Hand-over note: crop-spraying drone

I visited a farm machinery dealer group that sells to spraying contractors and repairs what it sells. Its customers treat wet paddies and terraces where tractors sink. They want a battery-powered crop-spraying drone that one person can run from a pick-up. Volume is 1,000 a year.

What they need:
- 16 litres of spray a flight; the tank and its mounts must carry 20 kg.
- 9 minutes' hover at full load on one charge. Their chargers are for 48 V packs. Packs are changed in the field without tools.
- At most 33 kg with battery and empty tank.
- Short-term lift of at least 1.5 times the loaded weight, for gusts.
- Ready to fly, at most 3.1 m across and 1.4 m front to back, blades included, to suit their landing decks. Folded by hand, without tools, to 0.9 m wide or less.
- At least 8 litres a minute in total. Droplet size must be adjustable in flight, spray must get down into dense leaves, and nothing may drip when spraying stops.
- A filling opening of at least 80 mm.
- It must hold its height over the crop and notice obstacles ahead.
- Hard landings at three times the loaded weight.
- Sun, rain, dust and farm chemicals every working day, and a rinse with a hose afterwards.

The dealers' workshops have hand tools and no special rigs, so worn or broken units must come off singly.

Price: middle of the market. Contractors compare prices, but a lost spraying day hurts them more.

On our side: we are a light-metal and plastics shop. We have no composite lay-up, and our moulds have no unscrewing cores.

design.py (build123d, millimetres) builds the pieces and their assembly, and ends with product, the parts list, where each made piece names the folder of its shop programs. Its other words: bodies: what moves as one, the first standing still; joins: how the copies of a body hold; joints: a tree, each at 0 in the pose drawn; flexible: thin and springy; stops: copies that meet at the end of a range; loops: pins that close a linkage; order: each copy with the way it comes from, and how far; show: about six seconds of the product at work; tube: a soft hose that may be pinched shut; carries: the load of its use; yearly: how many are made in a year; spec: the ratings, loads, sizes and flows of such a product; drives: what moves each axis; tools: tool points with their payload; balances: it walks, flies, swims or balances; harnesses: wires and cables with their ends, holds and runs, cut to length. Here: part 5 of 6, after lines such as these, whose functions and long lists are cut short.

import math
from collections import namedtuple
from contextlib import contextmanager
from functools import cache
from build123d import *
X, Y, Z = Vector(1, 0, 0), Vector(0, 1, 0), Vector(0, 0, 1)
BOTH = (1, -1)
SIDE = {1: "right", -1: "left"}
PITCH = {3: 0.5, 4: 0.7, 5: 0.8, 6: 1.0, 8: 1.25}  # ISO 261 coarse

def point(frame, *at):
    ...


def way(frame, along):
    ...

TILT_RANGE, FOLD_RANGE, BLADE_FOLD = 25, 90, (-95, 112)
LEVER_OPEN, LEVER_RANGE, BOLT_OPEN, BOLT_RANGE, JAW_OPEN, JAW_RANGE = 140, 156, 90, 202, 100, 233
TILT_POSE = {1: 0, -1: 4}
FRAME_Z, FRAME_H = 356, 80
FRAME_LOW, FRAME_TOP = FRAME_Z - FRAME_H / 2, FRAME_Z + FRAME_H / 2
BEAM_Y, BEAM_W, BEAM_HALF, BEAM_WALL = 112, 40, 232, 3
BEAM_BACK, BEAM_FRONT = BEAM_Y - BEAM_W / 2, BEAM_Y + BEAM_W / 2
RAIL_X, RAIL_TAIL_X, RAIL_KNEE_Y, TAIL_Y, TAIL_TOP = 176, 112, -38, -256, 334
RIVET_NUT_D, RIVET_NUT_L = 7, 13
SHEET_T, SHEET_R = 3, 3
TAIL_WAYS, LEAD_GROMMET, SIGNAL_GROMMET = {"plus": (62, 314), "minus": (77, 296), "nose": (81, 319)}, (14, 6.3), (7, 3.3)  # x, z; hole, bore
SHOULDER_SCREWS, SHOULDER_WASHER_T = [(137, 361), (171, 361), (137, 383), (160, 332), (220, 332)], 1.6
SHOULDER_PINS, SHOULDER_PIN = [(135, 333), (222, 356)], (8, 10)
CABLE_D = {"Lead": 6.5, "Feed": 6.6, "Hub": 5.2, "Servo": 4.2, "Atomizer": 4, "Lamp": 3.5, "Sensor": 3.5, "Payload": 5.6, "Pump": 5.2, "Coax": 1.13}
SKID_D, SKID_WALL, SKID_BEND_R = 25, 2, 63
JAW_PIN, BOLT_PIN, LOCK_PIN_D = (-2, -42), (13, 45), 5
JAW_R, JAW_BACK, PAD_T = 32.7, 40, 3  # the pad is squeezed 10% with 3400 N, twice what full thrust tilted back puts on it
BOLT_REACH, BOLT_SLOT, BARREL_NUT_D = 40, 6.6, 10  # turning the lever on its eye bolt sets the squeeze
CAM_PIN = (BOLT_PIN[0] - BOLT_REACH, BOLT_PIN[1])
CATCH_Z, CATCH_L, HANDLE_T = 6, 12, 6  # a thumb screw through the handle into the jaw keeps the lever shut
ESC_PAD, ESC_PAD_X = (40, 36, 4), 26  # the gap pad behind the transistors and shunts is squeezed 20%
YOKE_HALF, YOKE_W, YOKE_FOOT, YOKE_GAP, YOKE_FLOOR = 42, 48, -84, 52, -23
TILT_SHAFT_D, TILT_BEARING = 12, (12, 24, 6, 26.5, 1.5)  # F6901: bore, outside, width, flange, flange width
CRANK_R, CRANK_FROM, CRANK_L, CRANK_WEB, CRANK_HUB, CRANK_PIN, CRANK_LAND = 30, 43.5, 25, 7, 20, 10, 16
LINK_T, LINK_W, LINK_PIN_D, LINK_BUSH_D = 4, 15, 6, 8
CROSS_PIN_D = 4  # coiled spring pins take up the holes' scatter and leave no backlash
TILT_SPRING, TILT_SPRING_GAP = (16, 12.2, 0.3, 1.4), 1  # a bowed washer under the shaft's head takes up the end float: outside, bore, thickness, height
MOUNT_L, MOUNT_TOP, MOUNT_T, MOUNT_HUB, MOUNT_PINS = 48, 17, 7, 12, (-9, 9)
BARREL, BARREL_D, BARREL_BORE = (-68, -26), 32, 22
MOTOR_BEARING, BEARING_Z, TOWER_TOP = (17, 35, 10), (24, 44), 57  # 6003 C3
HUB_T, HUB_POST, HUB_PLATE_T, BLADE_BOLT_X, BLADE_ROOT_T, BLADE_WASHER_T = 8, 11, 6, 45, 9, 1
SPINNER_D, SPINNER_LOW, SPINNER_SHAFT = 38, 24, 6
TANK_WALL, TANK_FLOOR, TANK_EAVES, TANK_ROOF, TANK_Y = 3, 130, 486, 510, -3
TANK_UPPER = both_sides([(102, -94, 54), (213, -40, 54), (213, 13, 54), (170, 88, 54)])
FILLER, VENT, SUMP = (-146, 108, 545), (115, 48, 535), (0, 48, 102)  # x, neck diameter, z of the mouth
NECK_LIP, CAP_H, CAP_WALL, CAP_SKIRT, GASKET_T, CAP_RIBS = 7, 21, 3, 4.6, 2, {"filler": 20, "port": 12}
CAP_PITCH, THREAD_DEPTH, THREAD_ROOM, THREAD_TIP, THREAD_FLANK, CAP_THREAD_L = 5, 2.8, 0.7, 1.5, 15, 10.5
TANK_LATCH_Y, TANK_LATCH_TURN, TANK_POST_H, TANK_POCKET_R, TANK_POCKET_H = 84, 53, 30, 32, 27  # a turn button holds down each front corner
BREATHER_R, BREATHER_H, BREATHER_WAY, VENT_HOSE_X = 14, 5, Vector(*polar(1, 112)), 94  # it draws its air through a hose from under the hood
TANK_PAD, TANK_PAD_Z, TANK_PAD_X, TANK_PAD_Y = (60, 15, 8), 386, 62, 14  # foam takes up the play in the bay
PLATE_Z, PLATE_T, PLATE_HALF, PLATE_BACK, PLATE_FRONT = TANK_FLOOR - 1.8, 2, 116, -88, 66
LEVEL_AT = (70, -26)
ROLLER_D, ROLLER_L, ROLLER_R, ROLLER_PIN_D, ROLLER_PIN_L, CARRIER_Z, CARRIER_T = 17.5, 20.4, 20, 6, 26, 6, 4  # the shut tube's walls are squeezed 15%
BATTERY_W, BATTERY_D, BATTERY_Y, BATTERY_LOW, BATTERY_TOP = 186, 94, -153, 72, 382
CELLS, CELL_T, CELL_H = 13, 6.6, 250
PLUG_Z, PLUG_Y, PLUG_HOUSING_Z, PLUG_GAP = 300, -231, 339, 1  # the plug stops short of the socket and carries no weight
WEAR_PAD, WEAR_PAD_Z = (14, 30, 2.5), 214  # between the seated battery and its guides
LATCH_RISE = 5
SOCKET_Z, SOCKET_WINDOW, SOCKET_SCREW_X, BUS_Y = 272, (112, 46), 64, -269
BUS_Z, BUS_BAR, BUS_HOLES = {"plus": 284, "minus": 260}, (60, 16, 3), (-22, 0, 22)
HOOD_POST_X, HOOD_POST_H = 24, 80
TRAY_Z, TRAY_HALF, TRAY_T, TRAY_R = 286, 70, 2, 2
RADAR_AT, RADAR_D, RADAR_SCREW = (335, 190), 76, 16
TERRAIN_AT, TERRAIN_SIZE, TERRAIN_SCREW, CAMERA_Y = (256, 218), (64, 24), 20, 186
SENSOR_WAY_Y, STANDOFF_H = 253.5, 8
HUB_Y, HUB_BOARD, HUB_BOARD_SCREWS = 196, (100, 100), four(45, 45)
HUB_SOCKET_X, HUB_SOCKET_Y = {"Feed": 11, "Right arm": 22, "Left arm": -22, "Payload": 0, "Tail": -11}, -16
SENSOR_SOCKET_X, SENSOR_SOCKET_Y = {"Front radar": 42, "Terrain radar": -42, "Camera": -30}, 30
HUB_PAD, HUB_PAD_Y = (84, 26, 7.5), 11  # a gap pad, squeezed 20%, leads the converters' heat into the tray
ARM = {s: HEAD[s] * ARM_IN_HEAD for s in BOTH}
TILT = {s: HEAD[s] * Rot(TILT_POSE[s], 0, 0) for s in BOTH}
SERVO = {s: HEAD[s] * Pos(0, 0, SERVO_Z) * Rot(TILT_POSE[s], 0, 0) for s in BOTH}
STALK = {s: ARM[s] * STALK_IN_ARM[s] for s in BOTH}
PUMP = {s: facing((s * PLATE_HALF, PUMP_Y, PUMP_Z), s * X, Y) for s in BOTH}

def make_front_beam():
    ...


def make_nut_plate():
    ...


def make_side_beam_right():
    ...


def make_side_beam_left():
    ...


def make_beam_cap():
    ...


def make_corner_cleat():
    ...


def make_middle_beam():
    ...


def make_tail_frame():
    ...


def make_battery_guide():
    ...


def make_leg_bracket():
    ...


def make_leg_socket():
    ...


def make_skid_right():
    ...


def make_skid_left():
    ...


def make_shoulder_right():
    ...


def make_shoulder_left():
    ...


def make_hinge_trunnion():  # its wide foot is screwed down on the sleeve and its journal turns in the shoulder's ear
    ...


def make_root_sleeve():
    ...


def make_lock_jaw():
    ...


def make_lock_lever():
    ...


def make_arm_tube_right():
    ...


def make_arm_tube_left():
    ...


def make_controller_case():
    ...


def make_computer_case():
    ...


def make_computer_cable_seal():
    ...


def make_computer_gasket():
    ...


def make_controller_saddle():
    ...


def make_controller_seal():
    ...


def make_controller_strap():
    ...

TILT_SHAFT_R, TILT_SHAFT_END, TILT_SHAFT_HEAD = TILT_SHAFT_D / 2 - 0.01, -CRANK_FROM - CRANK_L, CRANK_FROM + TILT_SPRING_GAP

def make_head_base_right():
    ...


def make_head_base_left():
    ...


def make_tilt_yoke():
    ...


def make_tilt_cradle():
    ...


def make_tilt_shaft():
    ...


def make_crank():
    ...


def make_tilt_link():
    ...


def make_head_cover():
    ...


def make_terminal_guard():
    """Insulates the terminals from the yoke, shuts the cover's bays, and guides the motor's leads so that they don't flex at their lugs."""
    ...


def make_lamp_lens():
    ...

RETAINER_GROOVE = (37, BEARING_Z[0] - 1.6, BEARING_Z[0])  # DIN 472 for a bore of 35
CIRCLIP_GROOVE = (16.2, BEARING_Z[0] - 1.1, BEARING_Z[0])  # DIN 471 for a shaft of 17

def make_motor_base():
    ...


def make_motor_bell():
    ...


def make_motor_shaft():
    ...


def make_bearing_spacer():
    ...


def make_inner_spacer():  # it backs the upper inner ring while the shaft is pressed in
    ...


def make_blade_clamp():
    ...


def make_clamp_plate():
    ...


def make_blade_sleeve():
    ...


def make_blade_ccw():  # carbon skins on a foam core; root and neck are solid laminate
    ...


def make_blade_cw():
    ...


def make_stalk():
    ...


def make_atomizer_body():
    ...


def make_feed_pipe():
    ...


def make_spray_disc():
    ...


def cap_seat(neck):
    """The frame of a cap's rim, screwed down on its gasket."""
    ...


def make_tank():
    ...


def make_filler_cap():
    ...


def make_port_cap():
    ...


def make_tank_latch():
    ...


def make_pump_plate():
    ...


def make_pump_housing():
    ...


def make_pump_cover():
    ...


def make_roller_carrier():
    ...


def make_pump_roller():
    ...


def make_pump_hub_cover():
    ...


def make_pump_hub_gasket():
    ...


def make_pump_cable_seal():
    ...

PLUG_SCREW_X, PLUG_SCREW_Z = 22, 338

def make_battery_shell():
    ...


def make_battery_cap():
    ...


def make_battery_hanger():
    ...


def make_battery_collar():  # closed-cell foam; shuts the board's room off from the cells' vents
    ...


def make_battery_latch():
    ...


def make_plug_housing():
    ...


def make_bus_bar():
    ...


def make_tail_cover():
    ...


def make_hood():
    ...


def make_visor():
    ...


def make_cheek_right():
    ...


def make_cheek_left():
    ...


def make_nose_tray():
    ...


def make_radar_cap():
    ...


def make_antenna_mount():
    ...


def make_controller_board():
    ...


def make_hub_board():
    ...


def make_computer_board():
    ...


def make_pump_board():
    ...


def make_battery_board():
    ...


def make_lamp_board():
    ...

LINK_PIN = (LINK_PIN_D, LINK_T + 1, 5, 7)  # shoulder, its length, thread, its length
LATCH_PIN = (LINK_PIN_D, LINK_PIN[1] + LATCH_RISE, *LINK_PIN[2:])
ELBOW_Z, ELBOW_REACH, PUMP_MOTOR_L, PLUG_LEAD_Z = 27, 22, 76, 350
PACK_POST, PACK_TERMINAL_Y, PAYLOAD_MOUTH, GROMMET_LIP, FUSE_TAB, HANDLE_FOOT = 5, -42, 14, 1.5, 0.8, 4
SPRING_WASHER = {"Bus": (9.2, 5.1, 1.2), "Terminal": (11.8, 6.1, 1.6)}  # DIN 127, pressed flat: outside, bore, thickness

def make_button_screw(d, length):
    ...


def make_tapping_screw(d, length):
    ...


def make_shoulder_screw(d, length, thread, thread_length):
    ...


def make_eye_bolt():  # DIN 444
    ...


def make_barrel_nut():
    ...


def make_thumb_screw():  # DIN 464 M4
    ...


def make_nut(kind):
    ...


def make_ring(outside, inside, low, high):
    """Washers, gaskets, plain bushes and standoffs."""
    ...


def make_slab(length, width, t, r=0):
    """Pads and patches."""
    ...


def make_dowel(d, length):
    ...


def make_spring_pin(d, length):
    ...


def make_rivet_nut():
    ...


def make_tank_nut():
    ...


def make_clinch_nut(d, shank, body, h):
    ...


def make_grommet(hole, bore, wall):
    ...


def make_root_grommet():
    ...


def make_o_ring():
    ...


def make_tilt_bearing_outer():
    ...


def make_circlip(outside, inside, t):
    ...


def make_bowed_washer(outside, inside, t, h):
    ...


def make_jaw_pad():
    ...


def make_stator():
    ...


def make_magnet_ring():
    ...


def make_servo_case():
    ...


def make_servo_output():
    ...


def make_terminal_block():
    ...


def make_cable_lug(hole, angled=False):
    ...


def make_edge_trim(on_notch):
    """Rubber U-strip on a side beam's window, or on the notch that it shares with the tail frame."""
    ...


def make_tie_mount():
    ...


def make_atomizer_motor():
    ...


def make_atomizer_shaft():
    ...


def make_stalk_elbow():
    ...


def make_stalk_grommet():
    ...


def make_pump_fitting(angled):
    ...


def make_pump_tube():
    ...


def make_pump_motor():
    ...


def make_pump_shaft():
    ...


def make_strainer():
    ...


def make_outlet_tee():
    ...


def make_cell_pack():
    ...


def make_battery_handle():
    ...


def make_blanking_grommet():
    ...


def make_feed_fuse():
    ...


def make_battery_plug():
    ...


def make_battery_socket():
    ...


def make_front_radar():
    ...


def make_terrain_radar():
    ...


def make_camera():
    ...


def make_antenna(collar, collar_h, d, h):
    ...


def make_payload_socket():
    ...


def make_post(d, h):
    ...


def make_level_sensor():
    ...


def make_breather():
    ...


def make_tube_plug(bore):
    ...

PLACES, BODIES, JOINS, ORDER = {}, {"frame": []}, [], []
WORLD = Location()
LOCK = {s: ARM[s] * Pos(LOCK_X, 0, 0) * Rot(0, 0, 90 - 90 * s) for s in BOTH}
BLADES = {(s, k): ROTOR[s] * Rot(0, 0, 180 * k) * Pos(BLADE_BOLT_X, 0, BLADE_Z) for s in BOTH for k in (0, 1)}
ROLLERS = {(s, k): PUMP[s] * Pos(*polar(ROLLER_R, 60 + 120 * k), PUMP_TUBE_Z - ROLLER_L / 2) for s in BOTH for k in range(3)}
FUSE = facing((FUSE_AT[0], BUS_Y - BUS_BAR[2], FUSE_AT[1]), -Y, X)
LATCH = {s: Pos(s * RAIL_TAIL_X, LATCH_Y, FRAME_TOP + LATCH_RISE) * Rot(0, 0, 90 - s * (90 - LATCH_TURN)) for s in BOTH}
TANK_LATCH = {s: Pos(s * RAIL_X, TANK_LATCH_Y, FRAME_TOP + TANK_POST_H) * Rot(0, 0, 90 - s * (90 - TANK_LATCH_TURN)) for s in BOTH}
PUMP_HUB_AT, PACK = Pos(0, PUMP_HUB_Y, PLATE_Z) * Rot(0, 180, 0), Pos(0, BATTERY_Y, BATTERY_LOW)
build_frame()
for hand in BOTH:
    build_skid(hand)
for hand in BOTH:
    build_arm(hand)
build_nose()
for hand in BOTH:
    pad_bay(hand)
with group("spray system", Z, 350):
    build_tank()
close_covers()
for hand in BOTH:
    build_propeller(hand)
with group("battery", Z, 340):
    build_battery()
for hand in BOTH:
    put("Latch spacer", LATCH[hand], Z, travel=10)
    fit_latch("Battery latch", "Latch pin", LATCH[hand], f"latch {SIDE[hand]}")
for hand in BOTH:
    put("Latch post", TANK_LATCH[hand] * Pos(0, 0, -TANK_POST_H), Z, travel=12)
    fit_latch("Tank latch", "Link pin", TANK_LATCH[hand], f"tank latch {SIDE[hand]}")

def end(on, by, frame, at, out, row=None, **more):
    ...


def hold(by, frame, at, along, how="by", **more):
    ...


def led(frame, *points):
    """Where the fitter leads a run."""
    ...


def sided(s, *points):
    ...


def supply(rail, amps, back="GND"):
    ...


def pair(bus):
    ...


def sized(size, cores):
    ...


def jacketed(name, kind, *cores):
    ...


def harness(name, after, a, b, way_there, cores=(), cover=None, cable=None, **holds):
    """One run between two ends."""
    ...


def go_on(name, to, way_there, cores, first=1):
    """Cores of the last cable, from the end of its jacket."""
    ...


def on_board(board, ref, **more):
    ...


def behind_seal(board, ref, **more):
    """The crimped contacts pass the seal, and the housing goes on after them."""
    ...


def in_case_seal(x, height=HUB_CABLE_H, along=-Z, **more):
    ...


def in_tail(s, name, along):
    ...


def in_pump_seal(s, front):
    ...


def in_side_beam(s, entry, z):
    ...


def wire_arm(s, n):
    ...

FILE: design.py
def wire_body():
    hub = "Hub board-1"
    sensor_cable = lambda amps: jacketed("Sensor", "2x2x0.14 twisted pair", *supply("+24VB", amps), *pair("AUX"))
    for k, (pole, net, colour) in enumerate((("plus", "+48V", "red"), ("minus", "GND", "black"))):
        i = 1 - 2 * k
        harness(f"Battery {pole}", "@battery plug", end("Cell pack-1", "weld", WORLD, (i * PLUG_SCREW_X, BATTERY_Y + PACK_TERMINAL_Y + 8, PLUG_LEAD_Z), -Y),
                end("Battery plug-1", "lead", WORLD, (i * PLUG_SCREW_X, PLUG_Y + 7, PLUG_LEAD_Z), Y), [36.1], [(net, f"25 mm2 silicone {colour}", 130)])

    def to_tail(name, s, socket, ref, lengths, tape, cable):
        x, (way_x, way_z) = HUB_SOCKET_X[socket], TAIL_WAYS["nose"]
        harness(name, "@arm left", behind_seal(hub, ref, after="@avionics"), hold("strip", WORLD, (s * way_x, TAIL_Y - 4, way_z), -Y),
                [lengths[0], [x, 172, 341], "case", lengths[1], *sided(s, (tape[0] / 2 - 3, 108, 344)), "beam", lengths[2], *sided(s, (150, 106, 346), (RAIL_X, BEAM_BACK, FRAME_Z), (RAIL_X - 2, 40, 372)), *in_side_beam(s, 356, 374)[::-1], "tail", 5.5],
                cable=cable, case=in_case_seal(x, along=Z, after="@avionics"), tail=in_tail(s, "nose", -Y),
                beam=hold("tape", WORLD, (s * tape[0], BEAM_BACK + BEAM_WALL + cable["d"] / 2, tape[1]), s * X, on="Front beam-1"))  # reached through the beam's window

    feed = supply("+48V", 7)[::-1]
    to_tail("Hub feed", 1, "Feed", 1, (60, 63, 530), (42, 341), jacketed("Feed", "2x1.3 silicone", *feed))
    go_on("minus", end("Bus screw-2", "ring M5", WORLD, (BUS_HOLES[1], BUS_Y - BUS_BAR[2], BUS_Z["minus"]), (1, 0, -1)), [150, [24, -282, 250], [46, -287, 280], [62, -280, 322]], sized("AWG16 silicone", feed[:1]))
    go_on("plus", end("Feed fuse-1", "lead", FUSE, (7, 24, 4.5), X), [88, [40, -277, 320], [66, -274, 325]], sized("AWG16 silicone", feed[1:]), 2)
    to_tail("Tail signal", -1, "Tail", 5, (78, 56, 555), (26, 346), sensor_cable(0.03))
    go_on("lamp", on_board("Lamp board-1", 1), [130, [-62, -280, 320], [-48, -286, 288], [-14, -286, 280]], sized("AWG26", supply("+24VB>+24V", 0.03)))
    go_on("data", end("Battery socket-1", "lead", WORLD, (-46, BUS_Y, SOCKET_Z + 7), -Y, X, pitch=1.4), [80, [-68, -279, 306], [-52, -283, 286]], sized("AWG26", pair("AUX")), 3)
    for ref, (name, at, out, length, under) in enumerate((("Front radar", (RADAR_AT[0], RADAR_AT[1] + RADAR_D / 2), Z, 115, [(275, 260), (318, 252)]),
                                                  ("Terrain radar", (TERRAIN_AT[0] + 20, TERRAIN_AT[1] + TERRAIN_SIZE[1] / 2), Z, 62, [(266, 258)]),
                                                  ("Camera", (CAMERA_Y + 18, TRAY_Z - 26), Y, 75, [(240, 262)])), 7):
        x = SENSOR_SOCKET_X[name]
        harness(name, "Front radar-1", behind_seal(hub, ref, keyed="label"), end(f"{name}-1", "lead", WORLD, (x if out == Z else -8, *at), out),
                [70, [x, (HUB_Y + SENSOR_SOCKET_Y + SENSOR_WAY_Y) / 2, 320], "floor", length, *[[x, y, z] for y, z in under]], cable=sensor_cable(0.25),
                floor=hold(f"Tray grommet-{ref - 6}", WORLD, (x, SENSOR_WAY_Y, TRAY_Z - TRAY_T / 2), -Z))
    payload = lambda rail: jacketed("Payload", "2x2x0.75 twisted pair", *supply(rail, 5), *pair("AUX"))
    harness("Payload socket", "@avionics", behind_seal(hub, 4), end("Payload socket-1", "lead", WORLD, (0, BEAM_Y, FRAME_LOW + 10), Z),
            [62, [0, 170, 339], "case", 45], cable=payload("+24VP"), case=in_case_seal(HUB_SOCKET_X["Payload"], along=Z))
    harness("Payload", "@pumps", behind_seal("Pump board-1", 1), end("Payload socket-1", "M12 power 4", WORLD, (0, BEAM_Y, FRAME_LOW - PAYLOAD_MOUTH), -Z, X, after="@spray system"),
            [9.35, "seal", 73, [-82, -58, 118], "plate", 295, [-70, 48, 121], [-24, 92, 126], [0, 110, 190]], cable=payload("+24V"), seal=in_pump_seal(-1, -1),
            plate=hold("tape", WORLD, (-90, -24, PLATE_Z - PLATE_T - CABLE_D["Payload"] / 2), Y, on="Pump plate-1"))
    harness("Level sensor", "@pumps", behind_seal("Pump board-1", 4), end("Level sensor-1", "lead", WORLD, (LEVEL_AT[0] + 12, LEVEL_AT[1], TANK_FLOOR - 10), X),
            [15.1, "seal", 105, [88, -67, 116], [103, -46, 118]], cable=jacketed("Pump", "3x0.34", *supply("+3V3", 0.01), ("LEVEL", "white", 0.01)), seal=in_pump_seal(1, -1))
    tank_front = Pos(VENT_HOSE_X, TANK_UPPER[3][1] + VENT_HOSE["d"] / 2)
    harness("Vent hose", "Outlet tee-1", end("Breather-1", "fitting", cap_seat(VENT), BREATHER_WAY * BREATHER_R + Z * (CAP_H + BREATHER_H / 2), BREATHER_WAY),
            end("Tank-1", "open", tank_front, Z * (FRAME_TOP + 14), Z), [135, [100, 34, 536], [95, 62, 510], [VENT_HOSE_X, 88, 490], "tape", 46], cable=VENT_HOSE,
            tape=hold("tape", tank_front, Z * (FRAME_TOP + 60), -Z, on="Tank-1"))
    harness("Computer", "Computer board-1", on_board(hub, 6), on_board("Computer board-1", 1), [50, [0, 243, 314], [0, 252, 301]],
            sized("AWG28", [*supply("+24VA", 0.3), ("+24VB", "orange", 0.3), ("ENABLE", "white", 0.01), *pair("CAN"), *pair("AUX"), ("PULSE_R", "blue", 0.01), ("PULSE_L", "grey", 0.01)]))
    taps = ["GND", *[f"CELL{k}" for k in range(1, CELLS)], "+48V", "NTC", "GND"]
    harness("Cell taps", "Battery board-1", on_board("Battery board-1", 1), end("Cell pack-1", "lead", PACK, (0, 32, CELL_H), Z, -X, pitch=1.3),
            [88, *led(PACK, (0, 14, CELL_H + 40))], [(net, "AWG28 silicone " + {"GND": "black", "+48V": "red"}.get(net, "white"), 0.1) for net in taps])
    harness("Battery switch", "Battery board-1", on_board("Battery board-1", 3), end("Cell pack-1", "lead", PACK, (34, 32, CELL_H), Z, X, pitch=1.3),
            [55, *led(PACK, (34, 24, CELL_H + 30))], sized("AWG28 silicone", [("SHUNT_P", "white", 0.01), ("SHUNT_N", "blue", 0.01), *supply("SWITCH", 0.01)]))
    harness("Battery data", "@battery plug", on_board("Battery board-1", 2), end("Battery plug-1", "lead", WORLD, (0, PLUG_Y + 7, PLUG_LEAD_Z), Y, X, pitch=1.4),
            [70, [0, BATTERY_Y - 30, PLUG_LEAD_Z + 4]], sized("AWG26", [*pair("AUX"), ("SEATED", "white", 0.01)]), "twisted")


HOSE, VENT_HOSE, COAX = {"kind": "PU hose 10x8 black", "d": 10}, {"kind": "PU hose 4x2.5 black", "d": 4}, {"kind": "coax 1.13", "d": CABLE_D["Coax"]}
for n, hand in enumerate(BOTH, 1):
    wire_arm(hand, n)
wire_body()


# ---------------------------------------------------------------- Joints and drives
def tapped(d, depth, seats, pitch=None, male=False):
    return [{"male": male, "d": d, "pitch": pitch or PITCH[d], "from": list(Vector(at)), "to": list(Vector(at) + along * depth)} for at, along in seats]


def hinge(name, on, moves, frame, at, axis, **more):
    return {"name": name, "type": "hinge", "on": on, "moves": moves, "at": list(point(frame, at)), "axis": list(way(frame, axis)), **more}


JOINTS, LOOPS, DRIVES = [], [], []
CATCH_OUT = 360 * math.ceil(CATCH_L / PITCH[4])
for n, (hand, side) in enumerate(SIDE.items(), 1):
    arm, jaw, bolt, lever, tilt, crank, link, rotor, disc, pump = (f"{name} {side}" for name in ("arm", "jaw", "bolt", "lever", "tilt", "crank", "link", "rotor", "disc", "pump"))
    catch, cam_on_jaw = f"catch {side}", [f"Lock lever-{n}", f"Lock jaw-{n}"]
    unbolted = {catch: CATCH_OUT, lever: LEVER_OPEN, bolt: BOLT_OPEN}
    crank_pin = (TILT_SHAFT_END - LINK_T / 2, CRANK_R, 0)
    JOINTS += [
        hinge(bolt, "frame", bolt, LOCK[hand], (0, *BOLT_PIN), -X, range=[0, BOLT_RANGE], after={catch: CATCH_OUT, lever: LEVER_OPEN}, holds_by=cam_on_jaw),
        hinge(lever, bolt, lever, LOCK[hand], (0, *CAM_PIN), -X, range=[0, LEVER_RANGE], after={catch: CATCH_OUT}, holds_by=cam_on_jaw),
        hinge(jaw, "frame", jaw, LOCK[hand], (0, *JAW_PIN), X, range=[0, JAW_RANGE], after=unbolted, holds_by=cam_on_jaw),
        {**hinge(catch, jaw, catch, LOCK[hand], (0, 3 - JAW_BACK, CATCH_Z), -Y), "type": "screw", "pitch": PITCH[4], "range": [0, CATCH_OUT], "comes_out": True,
         "holds_by": [f"Catch screw-{n}", f"Lock lever-{n}"]},
        hinge(f"fold {side}", "frame", arm, ARM[hand], (0, 0, 0), -hand * Z, range=[0, FOLD_RANGE], after={**unbolted, jaw: JAW_OPEN},
              holds_by=[f"Jaw pad-{n}", f"Root sleeve-{n}"]),
        hinge(tilt, arm, tilt, TILT[hand], (0, 0, 0), -hand * X, range=[-TILT_RANGE - TILT_POSE[hand], TILT_RANGE - TILT_POSE[hand]]),
        hinge(crank, arm, crank, SERVO[hand], (-YOKE_HALF, 0, 0), -hand * X),
        hinge(link, crank, link, SERVO[hand], crank_pin, -hand * X),
        hinge(rotor, tilt, rotor, TILT[hand], (0, 0, BEARING_Z[1]), hand * Z),
        *[hinge(f"blade {side} {k + 1}", rotor, f"blade {side} {k + 1}", BLADES[hand, k], (0, 0, 0), Z, range=sorted(hand * angle for angle in BLADE_FOLD),
                holds_by=[f"Blade washer-{4 * n + 2 * k - 2}", f"Blade {'CCW' if hand > 0 else 'CW'}-{k + 1}"]) for k in (0, 1)],
        hinge(f"latch {side}", "frame", f"latch {side}", LATCH[hand], (0, 0, LINK_T / 2), hand * Z, holds_by=[f"Latch washer-{n}", f"Battery latch-{n}"]),
        hinge(f"tank latch {side}", "frame", f"tank latch {side}", TANK_LATCH[hand], (0, 0, LINK_T / 2), hand * Z, holds_by=[f"Latch washer-{n + 2}", f"Tank latch-{n}"]),
        hinge(disc, arm, disc, STALK[hand], (0, 0, SPINNER_LOW), -Z),  # this way round, the drag tightens the disc's screw
        hinge(pump, "frame", pump, PUMP[hand], (0, 0, 0), -hand * Z),
        *[hinge(f"roller {side} {k + 1}", pump, f"roller {side} {k + 1}", ROLLERS[hand, k], (0, 0, ROLLER_L / 2), Z) for k in range(3)]]
    LOOPS.append({"between": [link, tilt], "at": list(point(TILT[hand], crank_pin)), "axis": list(way(TILT[hand], X))})
    # A rotor lifts 240 N at 2000 rpm with 13 N m, and 430 N at 2700 rpm with 24 N m. A pump gives 8 ml a turn.
    # A disc throws the full 5 l/min at up to 3000 rpm, and reaches 16000 rpm at small flows.
    DRIVES += [{"joint": rotor, "by": [f"Stator-{n}", f"Magnet ring-{n}"], "rated": 15, "peak": 25, "speed": 16200, "brake": False},
               {"joint": tilt, "by": [f"Servo case-{n}", f"Servo output-{n}"], "rated": 8, "peak": 18, "speed": 150, "brake": False},
               {"joint": disc, "by": [f"Atomizer motor-{n}", f"Atomizer shaft-{n}"], "rated": 0.03, "peak": 0.08, "speed": 96000, "brake": False},
               {"joint": pump, "by": [f"Pump motor-{n}", f"Pump shaft-{n}"], "rated": 0.8, "peak": 2, "speed": 3600, "brake": False}]
JOINTS.append({"name": "battery", "type": "slide", "on": "frame", "moves": "battery", "at": [0, PLUG_Y, PLUG_Z], "axis": [0, 0, 1], "range": [0, 340], "comes_out": True,
               "after": {f"latch {side}": 90 for side in SIDE.values()}, "holds_by": "hand"})  # let go, it slides home onto its hangers
JOINTS.append({"name": "filler cap", "type": "screw", "on": "frame", "moves": "filler cap", "at": [FILLER[0], TANK_Y, FILLER[2] - CAP_PITCH], "axis": [0, 0, 1], "pitch": CAP_PITCH,
               "range": [0, 720], "comes_out": True, "holds_by": ["Filler gasket-1", "Tank-1"]})


def flying(step, right, left):
    turns = {f"{name} {side}": step * degrees for side in SIDE.values() for name, degrees in (("rotor", 720), ("disc", 1080), ("pump", 360))}
    return {"move": {**turns, "tilt right": right - TILT_POSE[1], "tilt left": left - TILT_POSE[-1]}, "seconds": 1.5, "steady": True}


if __name__ == "__main__":
    assembly = Compound(children=[
        *[place * make_front_beam() for place in PLACES["Front beam"]],  # Front beam
        *[place * make_nut_plate() for place in PLACES["Nut plate"]],  # Nut plate
        *[place * make_side_beam_right() for place in PLACES["Side beam right"]],  # Side beam right
        *[place * make_side_beam_left() for place in PLACES["Side beam left"]],  # Side beam left
        *[place * make_beam_cap() for place in PLACES["Beam cap"]],  # Beam cap
        *[place * make_corner_cleat() for place in PLACES["Corner cleat"]],  # Corner cleat
        *[place * make_middle_beam() for place in PLACES["Middle beam"]],  # Middle beam
        *[place * make_tail_frame() for place in PLACES["Tail frame"]],  # Tail frame
        *[place * make_battery_guide() for place in PLACES["Battery guide"]],  # Battery guide
        *[place * make_leg_bracket() for place in PLACES["Leg bracket"]],  # Leg bracket
        *[place * make_leg_socket() for place in PLACES["Leg socket"]],  # Leg socket
        *[place * make_skid_right() for place in PLACES["Skid right"]],  # Skid right
        *[place * make_skid_left() for place in PLACES["Skid left"]],  # Skid left
        *[place * make_shoulder_right() for place in PLACES["Shoulder right"]],  # Shoulder right
        *[place * make_shoulder_left() for place in PLACES["Shoulder left"]],  # Shoulder left
        *[place * make_hinge_trunnion() for place in PLACES["Hinge trunnion"]],  # Hinge trunnion
        *[place * make_root_sleeve() for place in PLACES["Root sleeve"]],  # Root sleeve
        *[place * make_lock_jaw() for place in PLACES["Lock jaw"]],  # Lock jaw
        *[place * make_lock_lever() for place in PLACES["Lock lever"]],  # Lock lever
        *[place * make_arm_tube_right() for place in PLACES["Arm tube right"]],  # Arm tube right
        *[place * make_arm_tube_left() for place in PLACES["Arm tube left"]],  # Arm tube left
        *[place * make_controller_case() for place in PLACES["Controller case"]],  # Controller case
        *[place * make_controller_saddle() for place in PLACES["Controller saddle"]],  # Controller saddle
        *[place * make_controller_seal() for place in PLACES["Controller seal"]],  # Controller seal
        *[place * make_controller_strap() for place in PLACES["Controller strap"]],  # Controller strap
        *[place * make_head_base_right() for place in PLACES["Head base right"]],  # Head base right
        *[place * make_head_base_left() for place in PLACES["Head base left"]],  # Head base left
        *[place * make_tilt_yoke() for place in PLACES["Tilt yoke"]],  # Tilt yoke
        *[place * make_tilt_cradle() for place in PLACES["Tilt cradle"]],  # Tilt cradle
        *[place * make_tilt_shaft() for place in PLACES["Tilt shaft"]],  # Tilt shaft
        *[place * make_crank() for place in PLACES["Crank"]],  # Crank
        *[place * make_tilt_link() for place in PLACES["Tilt link"]],  # Tilt link
        *[place * make_head_cover() for place in PLACES["Head cover"]],  # Head cover
        *[place * make_terminal_guard() for place in PLACES["Terminal guard"]],  # Terminal guard
        *[place * make_lamp_lens() for place in PLACES["Lamp lens"]],  # Lamp lens
        *[place * make_motor_base() for place in PLACES["Motor base"]],  # Motor base
        *[place * make_motor_bell() for place in PLACES["Motor bell"]],  # Motor bell
        *[place * make_motor_shaft() for place in PLACES["Motor shaft"]],  # Motor shaft
        *[place * make_bearing_spacer() for place in PLACES["Bearing spacer"]],  # Bearing spacer
        *[place * make_inner_spacer() for place in PLACES["Inner spacer"]],  # Inner spacer
        *[place * make_blade_clamp() for place in PLACES["Blade clamp"]],  # Blade clamp
        *[place * make_clamp_plate() for place in PLACES["Clamp plate"]],  # Clamp plate
        *[place * make_blade_sleeve() for place in PLACES["Blade sleeve"]],  # Blade sleeve
        *[place * make_blade_ccw() for place in PLACES["Blade CCW"]],  # Blade CCW
        *[place * make_blade_cw() for place in PLACES["Blade CW"]],  # Blade CW
        *[place * make_stalk() for place in PLACES["Stalk"]],  # Stalk
        *[place * make_atomizer_body() for place in PLACES["Atomizer body"]],  # Atomizer body
        *[place * make_feed_pipe() for place in PLACES["Feed pipe"]],  # Feed pipe
        *[place * make_spray_disc() for place in PLACES["Spray disc"]],  # Spray disc
        *[place * make_tank() for place in PLACES["Tank"]],  # Tank
        *[place * make_filler_cap() for place in PLACES["Filler cap"]],  # Filler cap
        *[place * make_port_cap() for place in PLACES["Port cap"]],  # Port cap
        *[place * make_tank_latch() for place in PLACES["Tank latch"]],  # Tank latch
        *[place * make_pump_plate() for place in PLACES["Pump plate"]],  # Pump plate
        *[place * make_pump_housing() for place in PLACES["Pump housing"]],  # Pump housing
        *[place * make_pump_cover() for place in PLACES["Pump cover"]],  # Pump cover
        *[place * make_roller_carrier() for place in PLACES["Roller carrier"]],  # Roller carrier
        *[place * make_pump_roller() for place in PLACES["Pump roller"]],  # Pump roller
        *[place * make_pump_hub_cover() for place in PLACES["Pump hub cover"]],  # Pump hub cover
        *[place * make_pump_hub_gasket() for place in PLACES["Pump hub gasket"]],  # Pump hub gasket
        *[place * make_pump_cable_seal() for place in PLACES["Pump cable seal"]],  # Pump cable seal
        *[place * make_battery_shell() for place in PLACES["Battery shell"]],  # Battery shell
        *[place * make_battery_cap() for place in PLACES["Battery cap"]],  # Battery cap
        *[place * make_battery_hanger() for place in PLACES["Battery hanger"]],  # Battery hanger
        *[place * make_battery_collar() for place in PLACES["Battery collar"]],  # Battery collar
        *[place * make_battery_latch() for place in PLACES["Battery latch"]],  # Battery latch
        *[place * make_plug_housing() for place in PLACES["Plug housing"]],  # Plug housing
        *[place * make_bus_bar() for place in PLACES["Bus bar"]],  # Bus bar
        *[place * make_tail_cover() for place in PLACES["Tail cover"]],  # Tail cover
        *[place * make_hood() for place in PLACES["Hood"]],  # Hood
        *[place * make_visor() for place in PLACES["Visor"]],  # Visor
        *[place * make_cheek_right() for place in PLACES["Cheek right"]],  # Cheek right
        *[place * make_cheek_left() for place in PLACES["Cheek left"]],  # Cheek left
        *[place * make_nose_tray() for place in PLACES["Nose tray"]],  # Nose tray
        *[place * make_computer_case() for place in PLACES["Computer case"]],  # Computer case
        *[place * make_computer_gasket() for place in PLACES["Computer gasket"]],  # Computer gasket
        *[place * make_computer_cable_seal() for place in PLACES["Computer cable seal"]],  # Computer cable seal
        *[place * make_radar_cap() for place in PLACES["Radar cap"]],  # Radar cap
        *[place * make_antenna_mount() for place in PLACES["Antenna mount"]],  # Antenna mount
        *[place * make_controller_board() for place in PLACES["Controller board"]],  # Controller board
        *[place * make_hub_board() for place in PLACES["Hub board"]],  # Hub board
        *[place * make_computer_board() for place in PLACES["Computer board"]],  # Computer board
        *[place * make_pump_board() for place in PLACES["Pump board"]],  # Pump board
        *[place * make_battery_board() for place in PLACES["Battery board"]],  # Battery board
        *[place * make_lamp_board() for place in PLACES["Lamp board"]],  # Lamp board
        *[place * make_button_screw(3, 6) for place in PLACES["Screw M3x6"]],  # Screw M3x6
        *[place * make_button_screw(3, 8) for place in PLACES["Screw M3x8"]],  # Screw M3x8

        *[place * make_button_screw(3, 12) for place in PLACES["Screw M3x12"]],  # Screw M3x12
        *[place * make_button_screw(4, 6) for place in PLACES["Screw M4x6"]],  # Screw M4x6
        *[place * make_button_screw(4, 8) for place in PLACES["Screw M4x8"]],  # Screw M4x8
        *[place * make_button_screw(4, 10) for place in PLACES["Screw M4x10"]],  # Screw M4x10
        *[place * make_button_screw(4, 12) for place in PLACES["Screw M4x12"]],  # Screw M4x12
        *[place * make_button_screw(4, 16) for place in PLACES["Screw M4x16"]],  # Screw M4x16
        *[place * make_button_screw(4, 20) for place in PLACES["Screw M4x20"]],  # Screw M4x20
        *[place * make_button_screw(5, 8) for place in PLACES["Screw M5x8"]],  # Screw M5x8
        *[place * make_button_screw(5, 10) for place in PLACES["Screw M5x10"]],  # Screw M5x10
        *[place * make_button_screw(5, 12) for place in PLACES["Screw M5x12"]],  # Screw M5x12
        *[place * make_button_screw(5, 14) for place in PLACES["Screw M5x14"]],  # Screw M5x14
        *[place * make_button_screw(5, 16) for place in PLACES["Screw M5x16"]],  # Screw M5x16
        *[place * make_button_screw(5, 20) for place in PLACES["Screw M5x20"]],  # Screw M5x20
        *[place * make_button_screw(5, 35) for place in PLACES["Screw M5x35"]],  # Screw M5x35
        *[place * make_button_screw(5, 40) for place in PLACES["Screw M5x40"]],  # Screw M5x40
        *[place * make_button_screw(6, 16) for place in PLACES["Screw M6x16"]],  # Screw M6x16
        *[place * make_button_screw(8, 20) for place in PLACES["Screw M8x20"]],  # Screw M8x20
        *[place * make_button_screw(8, 20) for place in PLACES["Black screw M8x20"]],  # Black screw M8x20
        *[place * make_button_screw(8, 25) for place in PLACES["Screw M8x25"]],  # Screw M8x25
        *[place * make_button_screw(8, 45) for place in PLACES["Screw M8x45"]],  # Screw M8x45
        *[place * make_tapping_screw(2.9, 6.5) for place in PLACES["Tapping screw 2.9x6.5"]],  # Tapping screw 2.9x6.5
        *[place * make_tapping_screw(2.9, 9.5) for place in PLACES["Tapping screw 2.9x9.5"]],  # Tapping screw 2.9x9.5
        *[place * make_tapping_screw(4.2, 9.5) for place in PLACES["Tapping screw 4.2x9.5"]],  # Tapping screw 4.2x9.5
        *[place * make_button_screw(5, 14) for place in PLACES["Bus screw"]],  # Bus screw
        *[place * make_button_screw(6, 12) for place in PLACES["Terminal screw"]],  # Terminal screw
        *[place * make_ring(*SPRING_WASHER["Bus"][:2], 0, SPRING_WASHER["Bus"][2]) for place in PLACES["Bus washer"]],  # Bus washer
        *[place * make_ring(*SPRING_WASHER["Terminal"][:2], 0, SPRING_WASHER["Terminal"][2]) for place in PLACES["Terminal washer"]],  # Terminal washer
        *[place * make_nut("ISO7040 M5") for place in PLACES["Lock nut M5"]],  # Lock nut M5
        *[place * make_nut("ISO7040 M8") for place in PLACES["Lock nut M8"]],  # Lock nut M8
        *[place * make_nut("ISO4035 M8") for place in PLACES["Antenna nut"]],  # Antenna nut
        *[place * make_nut("M20") for place in PLACES["Port nut"]],  # Port nut
        *[place * make_rivet_nut() for place in PLACES["Rivet nut"]],  # Rivet nut
        *[place * make_tank_nut() for place in PLACES["Tank nut"]],  # Tank nut
        *[place * make_ring(12, RIVET_NUT_D, -2, -1) for place in PLACES["Tank nut seal"]],  # Tank nut seal
        *[place * make_grommet(20.4, 15.6, TANK_WALL) for place in PLACES["Sensor grommet"]],  # Sensor grommet
        *[place * make_o_ring() for place in PLACES["Port O-ring"]],  # Port O-ring
        *[place * make_clinch_nut(3, 4.2, 6.3, 1.5) for place in PLACES["Clinch nut M3"]],  # Clinch nut M3
        *[place * make_clinch_nut(5, 6.4, 8.7, 2) for place in PLACES["Clinch nut M5"]],  # Clinch nut M5
        *[place * make_ring(4.2, 3, 0, STANDOFF_H) for place in PLACES["Standoff"]],  # Standoff
        *[place * make_ring(18, 6.4, 0, 1.6) for place in PLACES["Yoke washer"]],  # Yoke washer
        *[place * make_ring(16, 8.4, 0, SHOULDER_WASHER_T) for place in PLACES["Shoulder washer"]],  # Shoulder washer
        *[place * make_bowed_washer(*TILT_SPRING) for place in PLACES["Tilt spring washer"]],  # Tilt spring washer
        *[place * make_ring(36, 10.2, 0, BLADE_WASHER_T) for place in PLACES["Blade washer"]],  # Blade washer
        *[place * make_dowel(LOCK_PIN_D, 40) for place in PLACES["Jaw pin"]],  # Jaw pin
        *[place * make_dowel(LOCK_PIN_D, 20) for place in PLACES["Bolt pin"]],  # Bolt pin
        *[place * make_spring_pin(*SHOULDER_PIN) for place in PLACES["Shoulder pin"]],  # Shoulder pin
        *[place * make_spring_pin(CROSS_PIN_D, 2 * MOUNT_HUB) for place in PLACES["Cradle pin"]],  # Cradle pin
        *[place * make_spring_pin(CROSS_PIN_D, CRANK_HUB) for place in PLACES["Crank pin"]],  # Crank pin
        *[place * make_dowel(ROLLER_PIN_D, ROLLER_PIN_L) for place in PLACES["Roller pin"]],  # Roller pin
        *[place * make_eye_bolt() for place in PLACES["Eye bolt"]],  # Eye bolt
        *[place * make_barrel_nut() for place in PLACES["Barrel nut"]],  # Barrel nut
        *[place * make_thumb_screw() for place in PLACES["Catch screw"]],  # Catch screw
        *[place * make_shoulder_screw(*LINK_PIN) for place in PLACES["Link pin"]],  # Link pin
        *[place * make_shoulder_screw(*LATCH_PIN) for place in PLACES["Latch pin"]],  # Latch pin
        *[place * make_ring(LINK_BUSH_D + 0.03, LINK_PIN_D, 0, LINK_T) for place in PLACES["Link bush"]],  # Link bush
        *[place * make_jaw_pad() for place in PLACES["Jaw pad"]],  # Jaw pad
        *[place * make_tilt_bearing_outer() for place in PLACES["Tilt bearing outer"]],  # Tilt bearing outer
        *[place * make_ring(16.2, TILT_BEARING[0], -TILT_BEARING[2], 0) for place in PLACES["Tilt bearing inner"]],  # Tilt bearing inner
        *[place * make_ring(MOTOR_BEARING[1], 23.3, 0, MOTOR_BEARING[2]) for place in PLACES["Motor bearing outer"]],  # Motor bearing outer
        *[place * make_ring(22.8, MOTOR_BEARING[0], 0, MOTOR_BEARING[2]) for place in PLACES["Motor bearing inner"]],  # Motor bearing inner
        *[place * make_circlip(RETAINER_GROOVE[0], 31, 1.5) for place in PLACES["Retaining ring"]],  # Retaining ring
        *[place * make_circlip(21, CIRCLIP_GROOVE[0], 1) for place in PLACES["Shaft circlip"]],  # Shaft circlip
        *[place * make_stator() for place in PLACES["Stator"]],  # Stator
        *[place * make_magnet_ring() for place in PLACES["Magnet ring"]],  # Magnet ring
        *[place * make_servo_case() for place in PLACES["Servo case"]],  # Servo case
        *[place * make_servo_output() for place in PLACES["Servo output"]],  # Servo output
        *[place * make_terminal_block() for place in PLACES["Terminal block"]],  # Terminal block
        *[place * make_cable_lug(6.4) for place in PLACES["Motor lug"]],  # Motor lug
        *[place * make_cable_lug(6.4, True) for place in PLACES["Phase lug"]],  # Phase lug
        *[place * make_cable_lug(5.3) for place in PLACES["Bus lug"]],  # Bus lug
        *[place * make_slab(*ESC_PAD) for place in PLACES["Thermal pad"]],  # Thermal pad
        *[place * make_slab(*HUB_PAD) for place in PLACES["Hub pad"]],  # Hub pad
        *[place * make_atomizer_motor() for place in PLACES["Atomizer motor"]],  # Atomizer motor
        *[place * make_atomizer_shaft() for place in PLACES["Atomizer shaft"]],  # Atomizer shaft
        *[place * make_stalk_elbow() for place in PLACES["Stalk elbow"]],  # Stalk elbow
        *[place * make_stalk_grommet() for place in PLACES["Stalk grommet"]],  # Stalk grommet
        *[place * make_tube_plug(BARREL_BORE) for place in PLACES["Barrel plug"]],  # Barrel plug
        *[place * make_tube_plug(SKID_D - 2 * SKID_WALL) for place in PLACES["Skid plug"]],  # Skid plug
        *[place * make_pump_motor() for place in PLACES["Pump motor"]],  # Pump motor
        *[place * make_pump_shaft() for place in PLACES["Pump shaft"]],  # Pump shaft
        *[place * make_pump_tube() for place in PLACES["Pump tube"]],  # Pump tube
        *[place * make_pump_fitting(True) for place in PLACES["Pump elbow"]],  # Pump elbow
        *[place * make_pump_fitting(False) for place in PLACES["Pump union"]],  # Pump union
        *[place * make_strainer() for place in PLACES["Strainer"]],  # Strainer
        *[place * make_outlet_tee() for place in PLACES["Outlet tee"]],  # Outlet tee
        *[place * make_breather() for place in PLACES["Breather"]],  # Breather
        *[place * make_ring(FILLER[1] + 1.6, FILLER[1] - 2 * NECK_LIP, -GASKET_T - 1, 0) for place in PLACES["Filler gasket"]],  # Filler gasket
        *[place * make_ring(VENT[1] + 1.6, VENT[1] - 2 * NECK_LIP, -GASKET_T - 0.4, 0) for place in PLACES["Port gasket"]],  # Port gasket
        *[place * make_level_sensor() for place in PLACES["Level sensor"]],  # Level sensor
        *[place * make_cell_pack() for place in PLACES["Cell pack"]],  # Cell pack
        *[place * make_battery_plug() for place in PLACES["Battery plug"]],  # Battery plug
        *[place * make_battery_socket() for place in PLACES["Battery socket"]],  # Battery socket
        *[place * make_front_radar() for place in PLACES["Front radar"]],  # Front radar
        *[place * make_terrain_radar() for place in PLACES["Terrain radar"]],  # Terrain radar
        *[place * make_camera() for place in PLACES["Camera"]],  # Camera
        *[place * make_antenna(34, 38, 23, 98) for place in PLACES["RTK antenna"]],  # RTK antenna
        *[place * make_antenna(28, 18, 17, 90) for place in PLACES["Radio antenna"]],  # Radio antenna
        *[place * make_payload_socket() for place in PLACES["Payload socket"]],  # Payload socket
        *[place * make_nut("M16") for place in PLACES["Socket nut"]],  # Socket nut
        *[place * make_grommet(18, 13, BEAM_WALL) for place in PLACES["Hose grommet"]],  # Hose grommet
        *[place * make_grommet(*LEAD_GROMMET, SHEET_T) for place in PLACES["Lead grommet"]],  # Lead grommet
        *[place * make_grommet(*SIGNAL_GROMMET, SHEET_T) for place in PLACES["Tail grommet"]],  # Tail grommet
        *[place * make_grommet(*SIGNAL_GROMMET, TRAY_T) for place in PLACES["Tray grommet"]],  # Tray grommet
        *[place * make_root_grommet() for place in PLACES["Root grommet"]],  # Root grommet
        *[place * make_blanking_grommet() for place in PLACES["Blanking grommet"]],  # Blanking grommet
        *[place * make_edge_trim(False) for place in PLACES["Window trim"]],  # Window trim
        *[place * make_edge_trim(True) for place in PLACES["Notch trim"]],  # Notch trim
        *[place * make_tie_mount() for place in PLACES["Tie mount"]],  # Tie mount
        *[place * make_slab(12, 12, 0.3, 5.5) for place in PLACES["Vent patch"]],  # Vent patch
        *[place * make_feed_fuse() for place in PLACES["Feed fuse"]],  # Feed fuse
        *[place * make_battery_handle() for place in PLACES["Battery handle"]],  # Battery handle
        *[place * make_ring(13, 6.2, 0, 1.2) for place in PLACES["Latch washer"]],  # Latch washer
        *[place * make_ring(13, 6.2, -LATCH_RISE, 0) for place in PLACES["Latch spacer"]],  # Latch spacer
        *[place * make_post(12, TANK_POST_H) for place in PLACES["Latch post"]],  # Latch post
        *[place * make_slab(*WEAR_PAD) for place in PLACES["Wear pad"]],  # Wear pad
        *[place * make_slab(*TANK_PAD) for place in PLACES["Tank pad"]],  # Tank pad
        *[place * make_slab(*TANK_PAD[:2], 6) for place in PLACES["Front tank pad"]],  # Front tank pad
        *[place * make_post(10, HOOD_POST_H) for place in PLACES["Hood post"]],  # Hood post
        *[place * make_ring(10, 5.2, 0, 2) for place in PLACES["Hood washer"]],  # Hood washer
    ])

product = {
    "name": "Twin tilt-rotor crop-spraying drone",
    "yearly": 1000,
    "pieces": {
        "Front beam": {"folder": "front_beam", "material": "aluminium 6061-T6", "finish": "#1c1d20 anodised"},
        "Nut plate": {"folder": "nut_plate", "material": "aluminium 6061-T6", "finish": "aluminium"},
        "Side beam right": {"folder": "side_beam_right", "material": "aluminium 6061-T4", "finish": "#1c1d20 anodised"},
        "Side beam left": {"folder": "side_beam_left", "material": "aluminium 6061-T4", "finish": "#1c1d20 anodised"},
        "Beam cap": {"folder": "beam_cap", "material": "ASA", "finish": "#232528 plastic"},
        "Corner cleat": {"folder": "corner_cleat", "material": "aluminium 6061-T6", "finish": "#1c1d20 anodised"},
        "Middle beam": {"folder": "middle_beam", "material": "aluminium 5052-H32", "finish": "#1c1d20 anodised"},
        "Tail frame": {"folder": "tail_frame", "material": "aluminium 5052-H32", "finish": "#1c1d20 anodised"},
        "Battery guide": {"folder": "battery_guide", "material": "acetal (POM)", "finish": "#232528 plastic"},
        "Leg bracket": {"folder": "leg_bracket", "material": "aluminium 6061-T6", "finish": "#1c1d20 anodised"},
        "Leg socket": {"folder": "leg_socket", "material": "aluminium A380", "finish": "#1c1d20 paint"},
        "Skid right": {"folder": "skid_right", "material": "aluminium 6061-T6", "finish": "#1c1d20 anodised"},
        "Skid left": {"folder": "skid_left", "material": "aluminium 6061-T6", "finish": "#1c1d20 anodised"},
        "Shoulder right": {"folder": "shoulder_right", "material": "aluminium A380", "finish": "#1c1d20 paint"},
        "Shoulder left": {"folder": "shoulder_left", "material": "aluminium A380", "finish": "#1c1d20 paint"},
        "Hinge trunnion": {"folder": "hinge_trunnion", "material": "phosphor bronze", "finish": "bronze"},
        "Root sleeve": {"folder": "root_sleeve", "material": "aluminium 6061-T6", "finish": "#1c1d20 anodised"},
        "Lock jaw": {"folder": "lock_jaw", "material": "aluminium 6061-T6", "finish": "#1c1d20 anodised"},
        "Lock lever": {"folder": "lock_lever", "material": "aluminium 6061-T6", "finish": "#c8202c anodised"},
        "Arm tube right": {"folder": "arm_tube_right", "material": "aluminium 6061-T6", "finish": "#1c1d20 anodised"},
        "Arm tube left": {"folder": "arm_tube_left", "material": "aluminium 6061-T6", "finish": "#1c1d20 anodised"},
        "Controller case": {"folder": "controller_case", "material": "aluminium A380", "finish": "#303338 paint"},
        "Controller saddle": {"folder": "controller_saddle", "material": "PA6-GF30", "finish": "#232528 plastic"},
        "Controller seal": {"folder": "controller_seal", "material": "rubber EPDM", "finish": "black rubber"},
        "Controller strap": {"folder": "controller_strap", "material": "stainless steel 304", "finish": "#1c1d20 paint"},
        "Head base right": {"folder": "head_base_right", "material": "aluminium 6061-T6", "finish": "#1c1d20 anodised"},
        "Head base left": {"folder": "head_base_left", "material": "aluminium 6061-T6", "finish": "#1c1d20 anodised"},
        "Tilt yoke": {"folder": "tilt_yoke", "material": "aluminium 6061-T6", "finish": "#1c1d20 anodised"},
        "Tilt cradle": {"folder": "tilt_cradle", "material": "aluminium 6061-T6", "finish": "#1c1d20 anodised"},
        "Tilt shaft": {"folder": "tilt_shaft", "material": "stainless steel 303", "finish": "stainless steel"},
        "Crank": {"folder": "crank", "material": "aluminium 6061-T6", "finish": "#1c1d20 anodised"},
        "Tilt link": {"folder": "tilt_link", "material": "aluminium 7075-T6", "finish": "#1c1d20 anodised"},
        "Head cover": {"folder": "head_cover", "material": "ASA", "finish": "#d0202e plastic"},
        "Terminal guard": {"folder": "terminal_guard", "material": "PC-ABS V0", "finish": "#232528 plastic"},
        "Lamp lens": {"folder": "lamp_lens", "material": "PC", "finish": "clear"},
        "Motor base": {"folder": "motor_base", "material": "aluminium A380", "finish": "#1c1d20 paint"},
        "Motor bell": {"folder": "motor_bell", "material": "aluminium A380", "finish": "#303338 paint"},
        "Motor shaft": {"folder": "motor_shaft", "material": "stainless steel 303", "finish": "stainless steel"},
        "Bearing spacer": {"folder": "bearing_spacer", "material": "aluminium 6061-T6", "finish": "aluminium"},
        "Inner spacer": {"folder": "inner_spacer", "material": "aluminium 6061-T6", "finish": "aluminium"},
        "Blade clamp": {"folder": "blade_clamp", "material": "aluminium 7075-T6", "finish": "#1c1d20 anodised"},
        "Clamp plate": {"folder": "clamp_plate", "material": "aluminium 7075-T6", "finish": "#1c1d20 anodised"},
        "Blade sleeve": {"folder": "blade_sleeve", "material": "stainless steel 303", "finish": "stainless steel"},
        "Blade CCW": {"bought": "carbon composite folding propeller blade 47 inch, anticlockwise, balanced in pairs, 3000 rpm at most", "finish": "#232528 plastic", "material": "carbon fibre epoxy", "grams": 190},
        "Blade CW": {"bought": "carbon composite folding propeller blade 47 inch, clockwise, balanced in pairs, 3000 rpm at most", "finish": "#232528 plastic", "material": "carbon fibre epoxy", "grams": 190},
        "Stalk": {"folder": "stalk", "material": "aluminium 6061-T6", "finish": "#1c1d20 anodised"},
        "Atomizer body": {"folder": "atomizer_body", "material": "PA6-GF30", "finish": "#232528 plastic"},
        "Feed pipe": {"folder": "feed_pipe", "material": "stainless steel 316", "finish": "stainless steel"},
        "Spray disc": {"folder": "spray_disc", "material": "acetal (POM)", "finish": "#232528 plastic"},
        "Tank": {"folder": "tank", "material": "HDPE", "finish": "#e4e1da plastic"},
        "Filler cap": {"folder": "filler_cap", "material": "HDPE", "finish": "#232528 plastic"},
        "Port cap": {"folder": "port_cap", "material": "HDPE", "finish": "#232528 plastic"},
        "Tank latch": {"folder": "tank_latch", "material": "aluminium 6061-T6", "finish": "#c8202c anodised"},
        "Pump plate": {"folder": "pump_plate", "material": "aluminium 5052-H32", "finish": "#1c1d20 anodised"},
        "Pump housing": {"folder": "pump_housing", "material": "PA6-GF30", "finish": "#232528 plastic"},
        "Pump cover": {"folder": "pump_cover", "material": "PA6-GF30", "finish": "#232528 plastic"},
        "Roller carrier": {"folder": "roller_carrier", "material": "PA6-GF30", "finish": "#232528 plastic"},
        "Pump roller": {"folder": "pump_roller", "material": "acetal (POM)", "finish": "white plastic"},
        "Pump hub cover": {"folder": "pump_hub_cover", "material": "ASA", "finish": "#232528 plastic"},
        "Pump hub gasket": {"folder": "pump_hub_gasket", "material": "rubber EPDM", "finish": "black rubber"},
        "Pump cable seal": {"folder": "pump_cable_seal", "material": "TPE", "finish": "black rubber"},
        "Battery shell": {"folder": "battery_shell", "material": "aluminium 5052-H32", "finish": "aluminium"},
        "Battery cap": {"folder": "battery_cap", "material": "PC-ABS V0", "finish": "#232528 plastic"},
        "Battery hanger": {"folder": "battery_hanger", "material": "aluminium 6061-T6", "finish": "#1c1d20 anodised"},
        "Battery collar": {"folder": "battery_collar", "material": "foam", "finish": "black rubber"},
        "Battery latch": {"folder": "battery_latch", "material": "aluminium 6061-T6", "finish": "#1c1d20 anodised"},
        "Plug housing": {"folder": "plug_housing", "material": "PC-ABS V0", "finish": "#232528 plastic"},
        "Bus bar": {"folder": "bus_bar", "material": "copper", "finish": "copper"},
        "Tail cover": {"folder": "tail_cover", "material": "PC-ABS V0", "finish": "#232528 plastic"},
        "Hood": {"folder": "hood", "material": "ASA", "finish": "#d0202e plastic"},
        "Visor": {"folder": "visor", "material": "ASA", "finish": "#0c0c0e plastic"},
        "Cheek right": {"folder": "cheek_right", "material": "ASA", "finish": "#3c3e42 plastic"},
        "Cheek left": {"folder": "cheek_left", "material": "ASA", "finish": "#3c3e42 plastic"},
        "Nose tray": {"folder": "nose_tray", "material": "aluminium 5052-H32", "finish": "#1c1d20 anodised"},
        "Computer case": {"folder": "computer_case", "material": "aluminium A380", "finish": "#1c1d20 paint"},
        "Computer gasket": {"folder": "computer_gasket", "material": "rubber EPDM", "finish": "black rubber"},
        "Computer cable seal": {"folder": "computer_cable_seal", "material": "TPE", "finish": "black rubber"},
        "Radar cap": {"folder": "radar_cap", "material": "ASA", "finish": "#55585c plastic"},
        "Antenna mount": {"folder": "antenna_mount", "material": "PA6-GF30", "finish": "#232528 plastic"},
        "Controller board": {"folder": "controller_board", "material": "FR4", "finish": "green plastic"},
        "Hub board": {"folder": "hub_board", "material": "FR4", "finish": "green plastic"},
        "Computer board": {"folder": "computer_board", "material": "FR4", "finish": "green plastic"},
        "Pump board": {"folder": "pump_board", "material": "FR4", "finish": "green plastic"},
        "Battery board": {"folder": "battery_board", "material": "FR4", "finish": "green plastic"},
        "Lamp board": {"folder": "lamp_board", "material": "FR4", "finish": "green plastic"},
        "Screw M3x6": {"bought": "ISO7380 M3x6", "finish": "stainless steel"},
        "Screw M3x8": {"bought": "ISO7380 M3x8", "finish": "stainless steel"},
        "Screw M3x12": {"bought": "ISO7380 M3x12", "finish": "stainless steel"},
        "Screw M4x6": {"bought": "ISO7380 M4x6", "finish": "stainless steel"},
        "Screw M4x8": {"bought": "ISO7380 M4x8", "finish": "stainless steel"},
        "Screw M4x10": {"bought": "ISO7380 M4x10", "finish": "stainless steel"},
        "Screw M4x12": {"bought": "ISO7380 M4x12", "finish": "stainless steel"},
        "Screw M4x16": {"bought": "ISO7380 M4x16", "finish": "stainless steel"},
        "Screw M4x20": {"bought": "ISO7380 M4x20", "finish": "stainless steel"},
        "Screw M5x8": {"bought": "ISO7380 M5x8", "finish": "stainless steel"},
        "Screw M5x10": {"bought": "ISO7380 M5x10", "finish": "stainless steel"},
        "Screw M5x12": {"bought": "ISO7380 M5x12", "finish": "stainless steel"},
        "Screw M5x14": {"bought": "ISO7380 M5x14", "finish": "stainless steel"},
        "Screw M5x16": {"bought": "ISO7380 M5x16", "finish": "stainless steel"},
        "Screw M5x20": {"bought": "ISO7380 M5x20", "finish": "stainless steel"},
        "Screw M5x35": {"bought": "ISO7380 M5x35", "finish": "stainless steel"},
        "Screw M5x40": {"bought": "ISO7380 M5x40", "finish": "stainless steel"},
        "Screw M6x16": {"bought": "ISO7380 M6x16", "finish": "stainless steel"},
        "Screw M8x20": {"bought": "ISO7380 M8x20", "finish": "stainless steel"},
        "Black screw M8x20": {"bought": "ISO7380 M8x20", "finish": "blackened steel"},
        "Screw M8x25": {"bought": "ISO7380 M8x25", "finish": "stainless steel"},
        "Screw M8x45": {"bought": "ISO7380 M8x45", "finish": "stainless steel"},
        "Tapping screw 2.9x6.5": {"bought": "TAPPING 2.9x6.5", "finish": "stainless steel"},
        "Tapping screw 2.9x9.5": {"bought": "TAPPING 2.9x9.5", "finish": "stainless steel"},
        "Tapping screw 4.2x9.5": {"bought": "TAPPING 4.2x9.5", "finish": "blackened steel"},
        "Bus screw": {"bought": "ISO7380 M5x14", "finish": "stainless steel"},
        "Terminal screw": {"bought": "ISO7380 M6x12", "finish": "stainless steel"},
        "Bus washer": {"bought": "spring lock washer DIN 127 M5", "finish": "stainless steel", "material": "stainless steel 304", "grams": 0.4},
        "Terminal washer": {"bought": "spring lock washer DIN 127 M6", "finish": "stainless steel", "material": "stainless steel 304", "grams": 0.9},
        "Lock nut M5": {"bought": "ISO7040 M5", "finish": "stainless steel"},
        "Lock nut M8": {"bought": "ISO7040 M8", "finish": "stainless steel"},
        "Antenna nut": {"bought": "ISO4035 M8", "finish": "stainless steel"},
        "Port nut": {"bought": "plastic lock nut M20 x 1.5", "finish": "#232528 plastic", "material": "PP", "grams": 3, "threads": tapped(20, 8, [((0, 0, 0), Z)], 1.5)},
        "Rivet nut": {"bought": "closed-end flush blind rivet nut M5", "finish": "stainless steel", "material": "stainless steel 304", "grams": 2, "threads": tapped(5, RIVET_NUT_L - 1, [((0, 0, 0), -Z)])},
        "Tank nut": {"bought": "closed-end flanged blind rivet nut M5", "finish": "stainless steel", "material": "stainless steel 316", "grams": 3, "threads": tapped(5, RIVET_NUT_L - 1, [((0, 0, 0), -Z)])},
        "Tank nut seal": {"bought": "sealing washer 12 x 7 x 1", "finish": "black rubber", "material": "rubber FKM", "grams": 0.2},
        "Sensor grommet": {"bought": "tank grommet 20 x 16", "finish": "black rubber", "material": "rubber FKM", "grams": 2},
        "Port O-ring": {"bought": "ORING 21x1.5", "material": "rubber FKM"},
        "Clinch nut M3": {"bought": "CLINCH M3"},
        "Clinch nut M5": {"bought": "CLINCH M5"},
        "Standoff": {"bought": "STANDOFF M3x8"},
        "Yoke washer": {"bought": "large washer ISO 7093 M6", "finish": "stainless steel", "material": "stainless steel 304", "grams": 3},
        "Shoulder washer": {"bought": "ISO7089 M8", "finish": "blackened steel"},
        "Tilt spring washer": {"bought": "curved spring washer 12.2 x 16 x 0.3", "finish": "stainless steel", "material": "stainless spring steel", "grams": 0.2, "flexible": True},
        "Blade washer": {"bought": "PTFE friction washer 36 x 10.2 x 1", "finish": "#232528 plastic", "material": "PTFE", "grams": 1.4},
        "Jaw pin": {"bought": "ISO2338 5x40", "finish": "stainless steel"},
        "Bolt pin": {"bought": "ISO2338 5x20", "finish": "stainless steel"},
        "Shoulder pin": {"bought": "heavy spring pin ISO 8752 8 x 10", "finish": "blackened steel", "material": "stainless steel 420", "grams": 2},
        "Cradle pin": {"bought": "heavy coiled spring pin ISO 8748 4 x 24", "finish": "stainless steel", "material": "stainless steel 420", "grams": 1.7},
        "Crank pin": {"bought": "heavy coiled spring pin ISO 8748 4 x 20", "finish": "stainless steel", "material": "stainless steel 420", "grams": 1.4},
        "Roller pin": {"bought": "ISO2338 6x26", "finish": "stainless steel"},
        "Eye bolt": {"bought": "eye bolt DIN 444 M5 x 45", "finish": "stainless steel", "material": "stainless steel 304", "grams": 10, "threads": tapped(5, 16, [((0, -BOLT_REACH - BARREL_NUT_D / 2, 0), Y)], male=True)},
        "Barrel nut": {"bought": "cross dowel nut M5, 10 x 24", "finish": "stainless steel", "material": "stainless steel 304", "grams": 13, "threads": tapped(5, BARREL_NUT_D, [((0, BARREL_NUT_D / 2, 0), -Y)])},
        "Catch screw": {"bought": "knurled thumb screw DIN 464 M4 x 12 with a nylon locking patch", "finish": "stainless steel", "material": "stainless steel 303", "grams": 9, "threads": tapped(4, CATCH_L, [((0, 0, 0), -Z)], male=True)},
        "Link pin": {"bought": "low-head shoulder screw 6 x 5, M5", "finish": "stainless steel", "material": "stainless steel 304", "grams": 4, "threads": tapped(5, LINK_PIN[3], [((0, 0, -LINK_PIN[1]), -Z)], male=True)},
        "Latch pin": {"bought": "low-head shoulder screw 6 x 10, M5", "finish": "stainless steel", "material": "stainless steel 304", "grams": 5, "threads": tapped(5, LATCH_PIN[3], [((0, 0, -LATCH_PIN[1]), -Z)], male=True)},
        "Link bush": {"bought": "plain bush 6 x 8 x 4", "finish": "bronze", "material": "phosphor bronze", "grams": 1},
        "Jaw pad": {"bought": "polyurethane spring strip 20 x 3, 80 Shore A, oil-proof", "finish": "black rubber", "material": "rubber PU", "grams": 5},
        "Tilt bearing outer": {"bought": "flanged sealed ball bearing F6901-2RS 12 x 24 x 6", "finish": "steel", "material": "bearing steel 100Cr6", "grams": 8},
        "Tilt bearing inner": {"bought": "flanged sealed ball bearing F6901-2RS 12 x 24 x 6", "finish": "steel", "material": "bearing steel 100Cr6", "grams": 4},
        "Motor bearing outer": {"bought": "sealed ball bearing 6003-2RS C3 17 x 35 x 10", "finish": "steel", "material": "bearing steel 100Cr6", "grams": 27},
        "Motor bearing inner": {"bought": "sealed ball bearing 6003-2RS C3 17 x 35 x 10", "finish": "steel", "material": "bearing steel 100Cr6", "grams": 13},
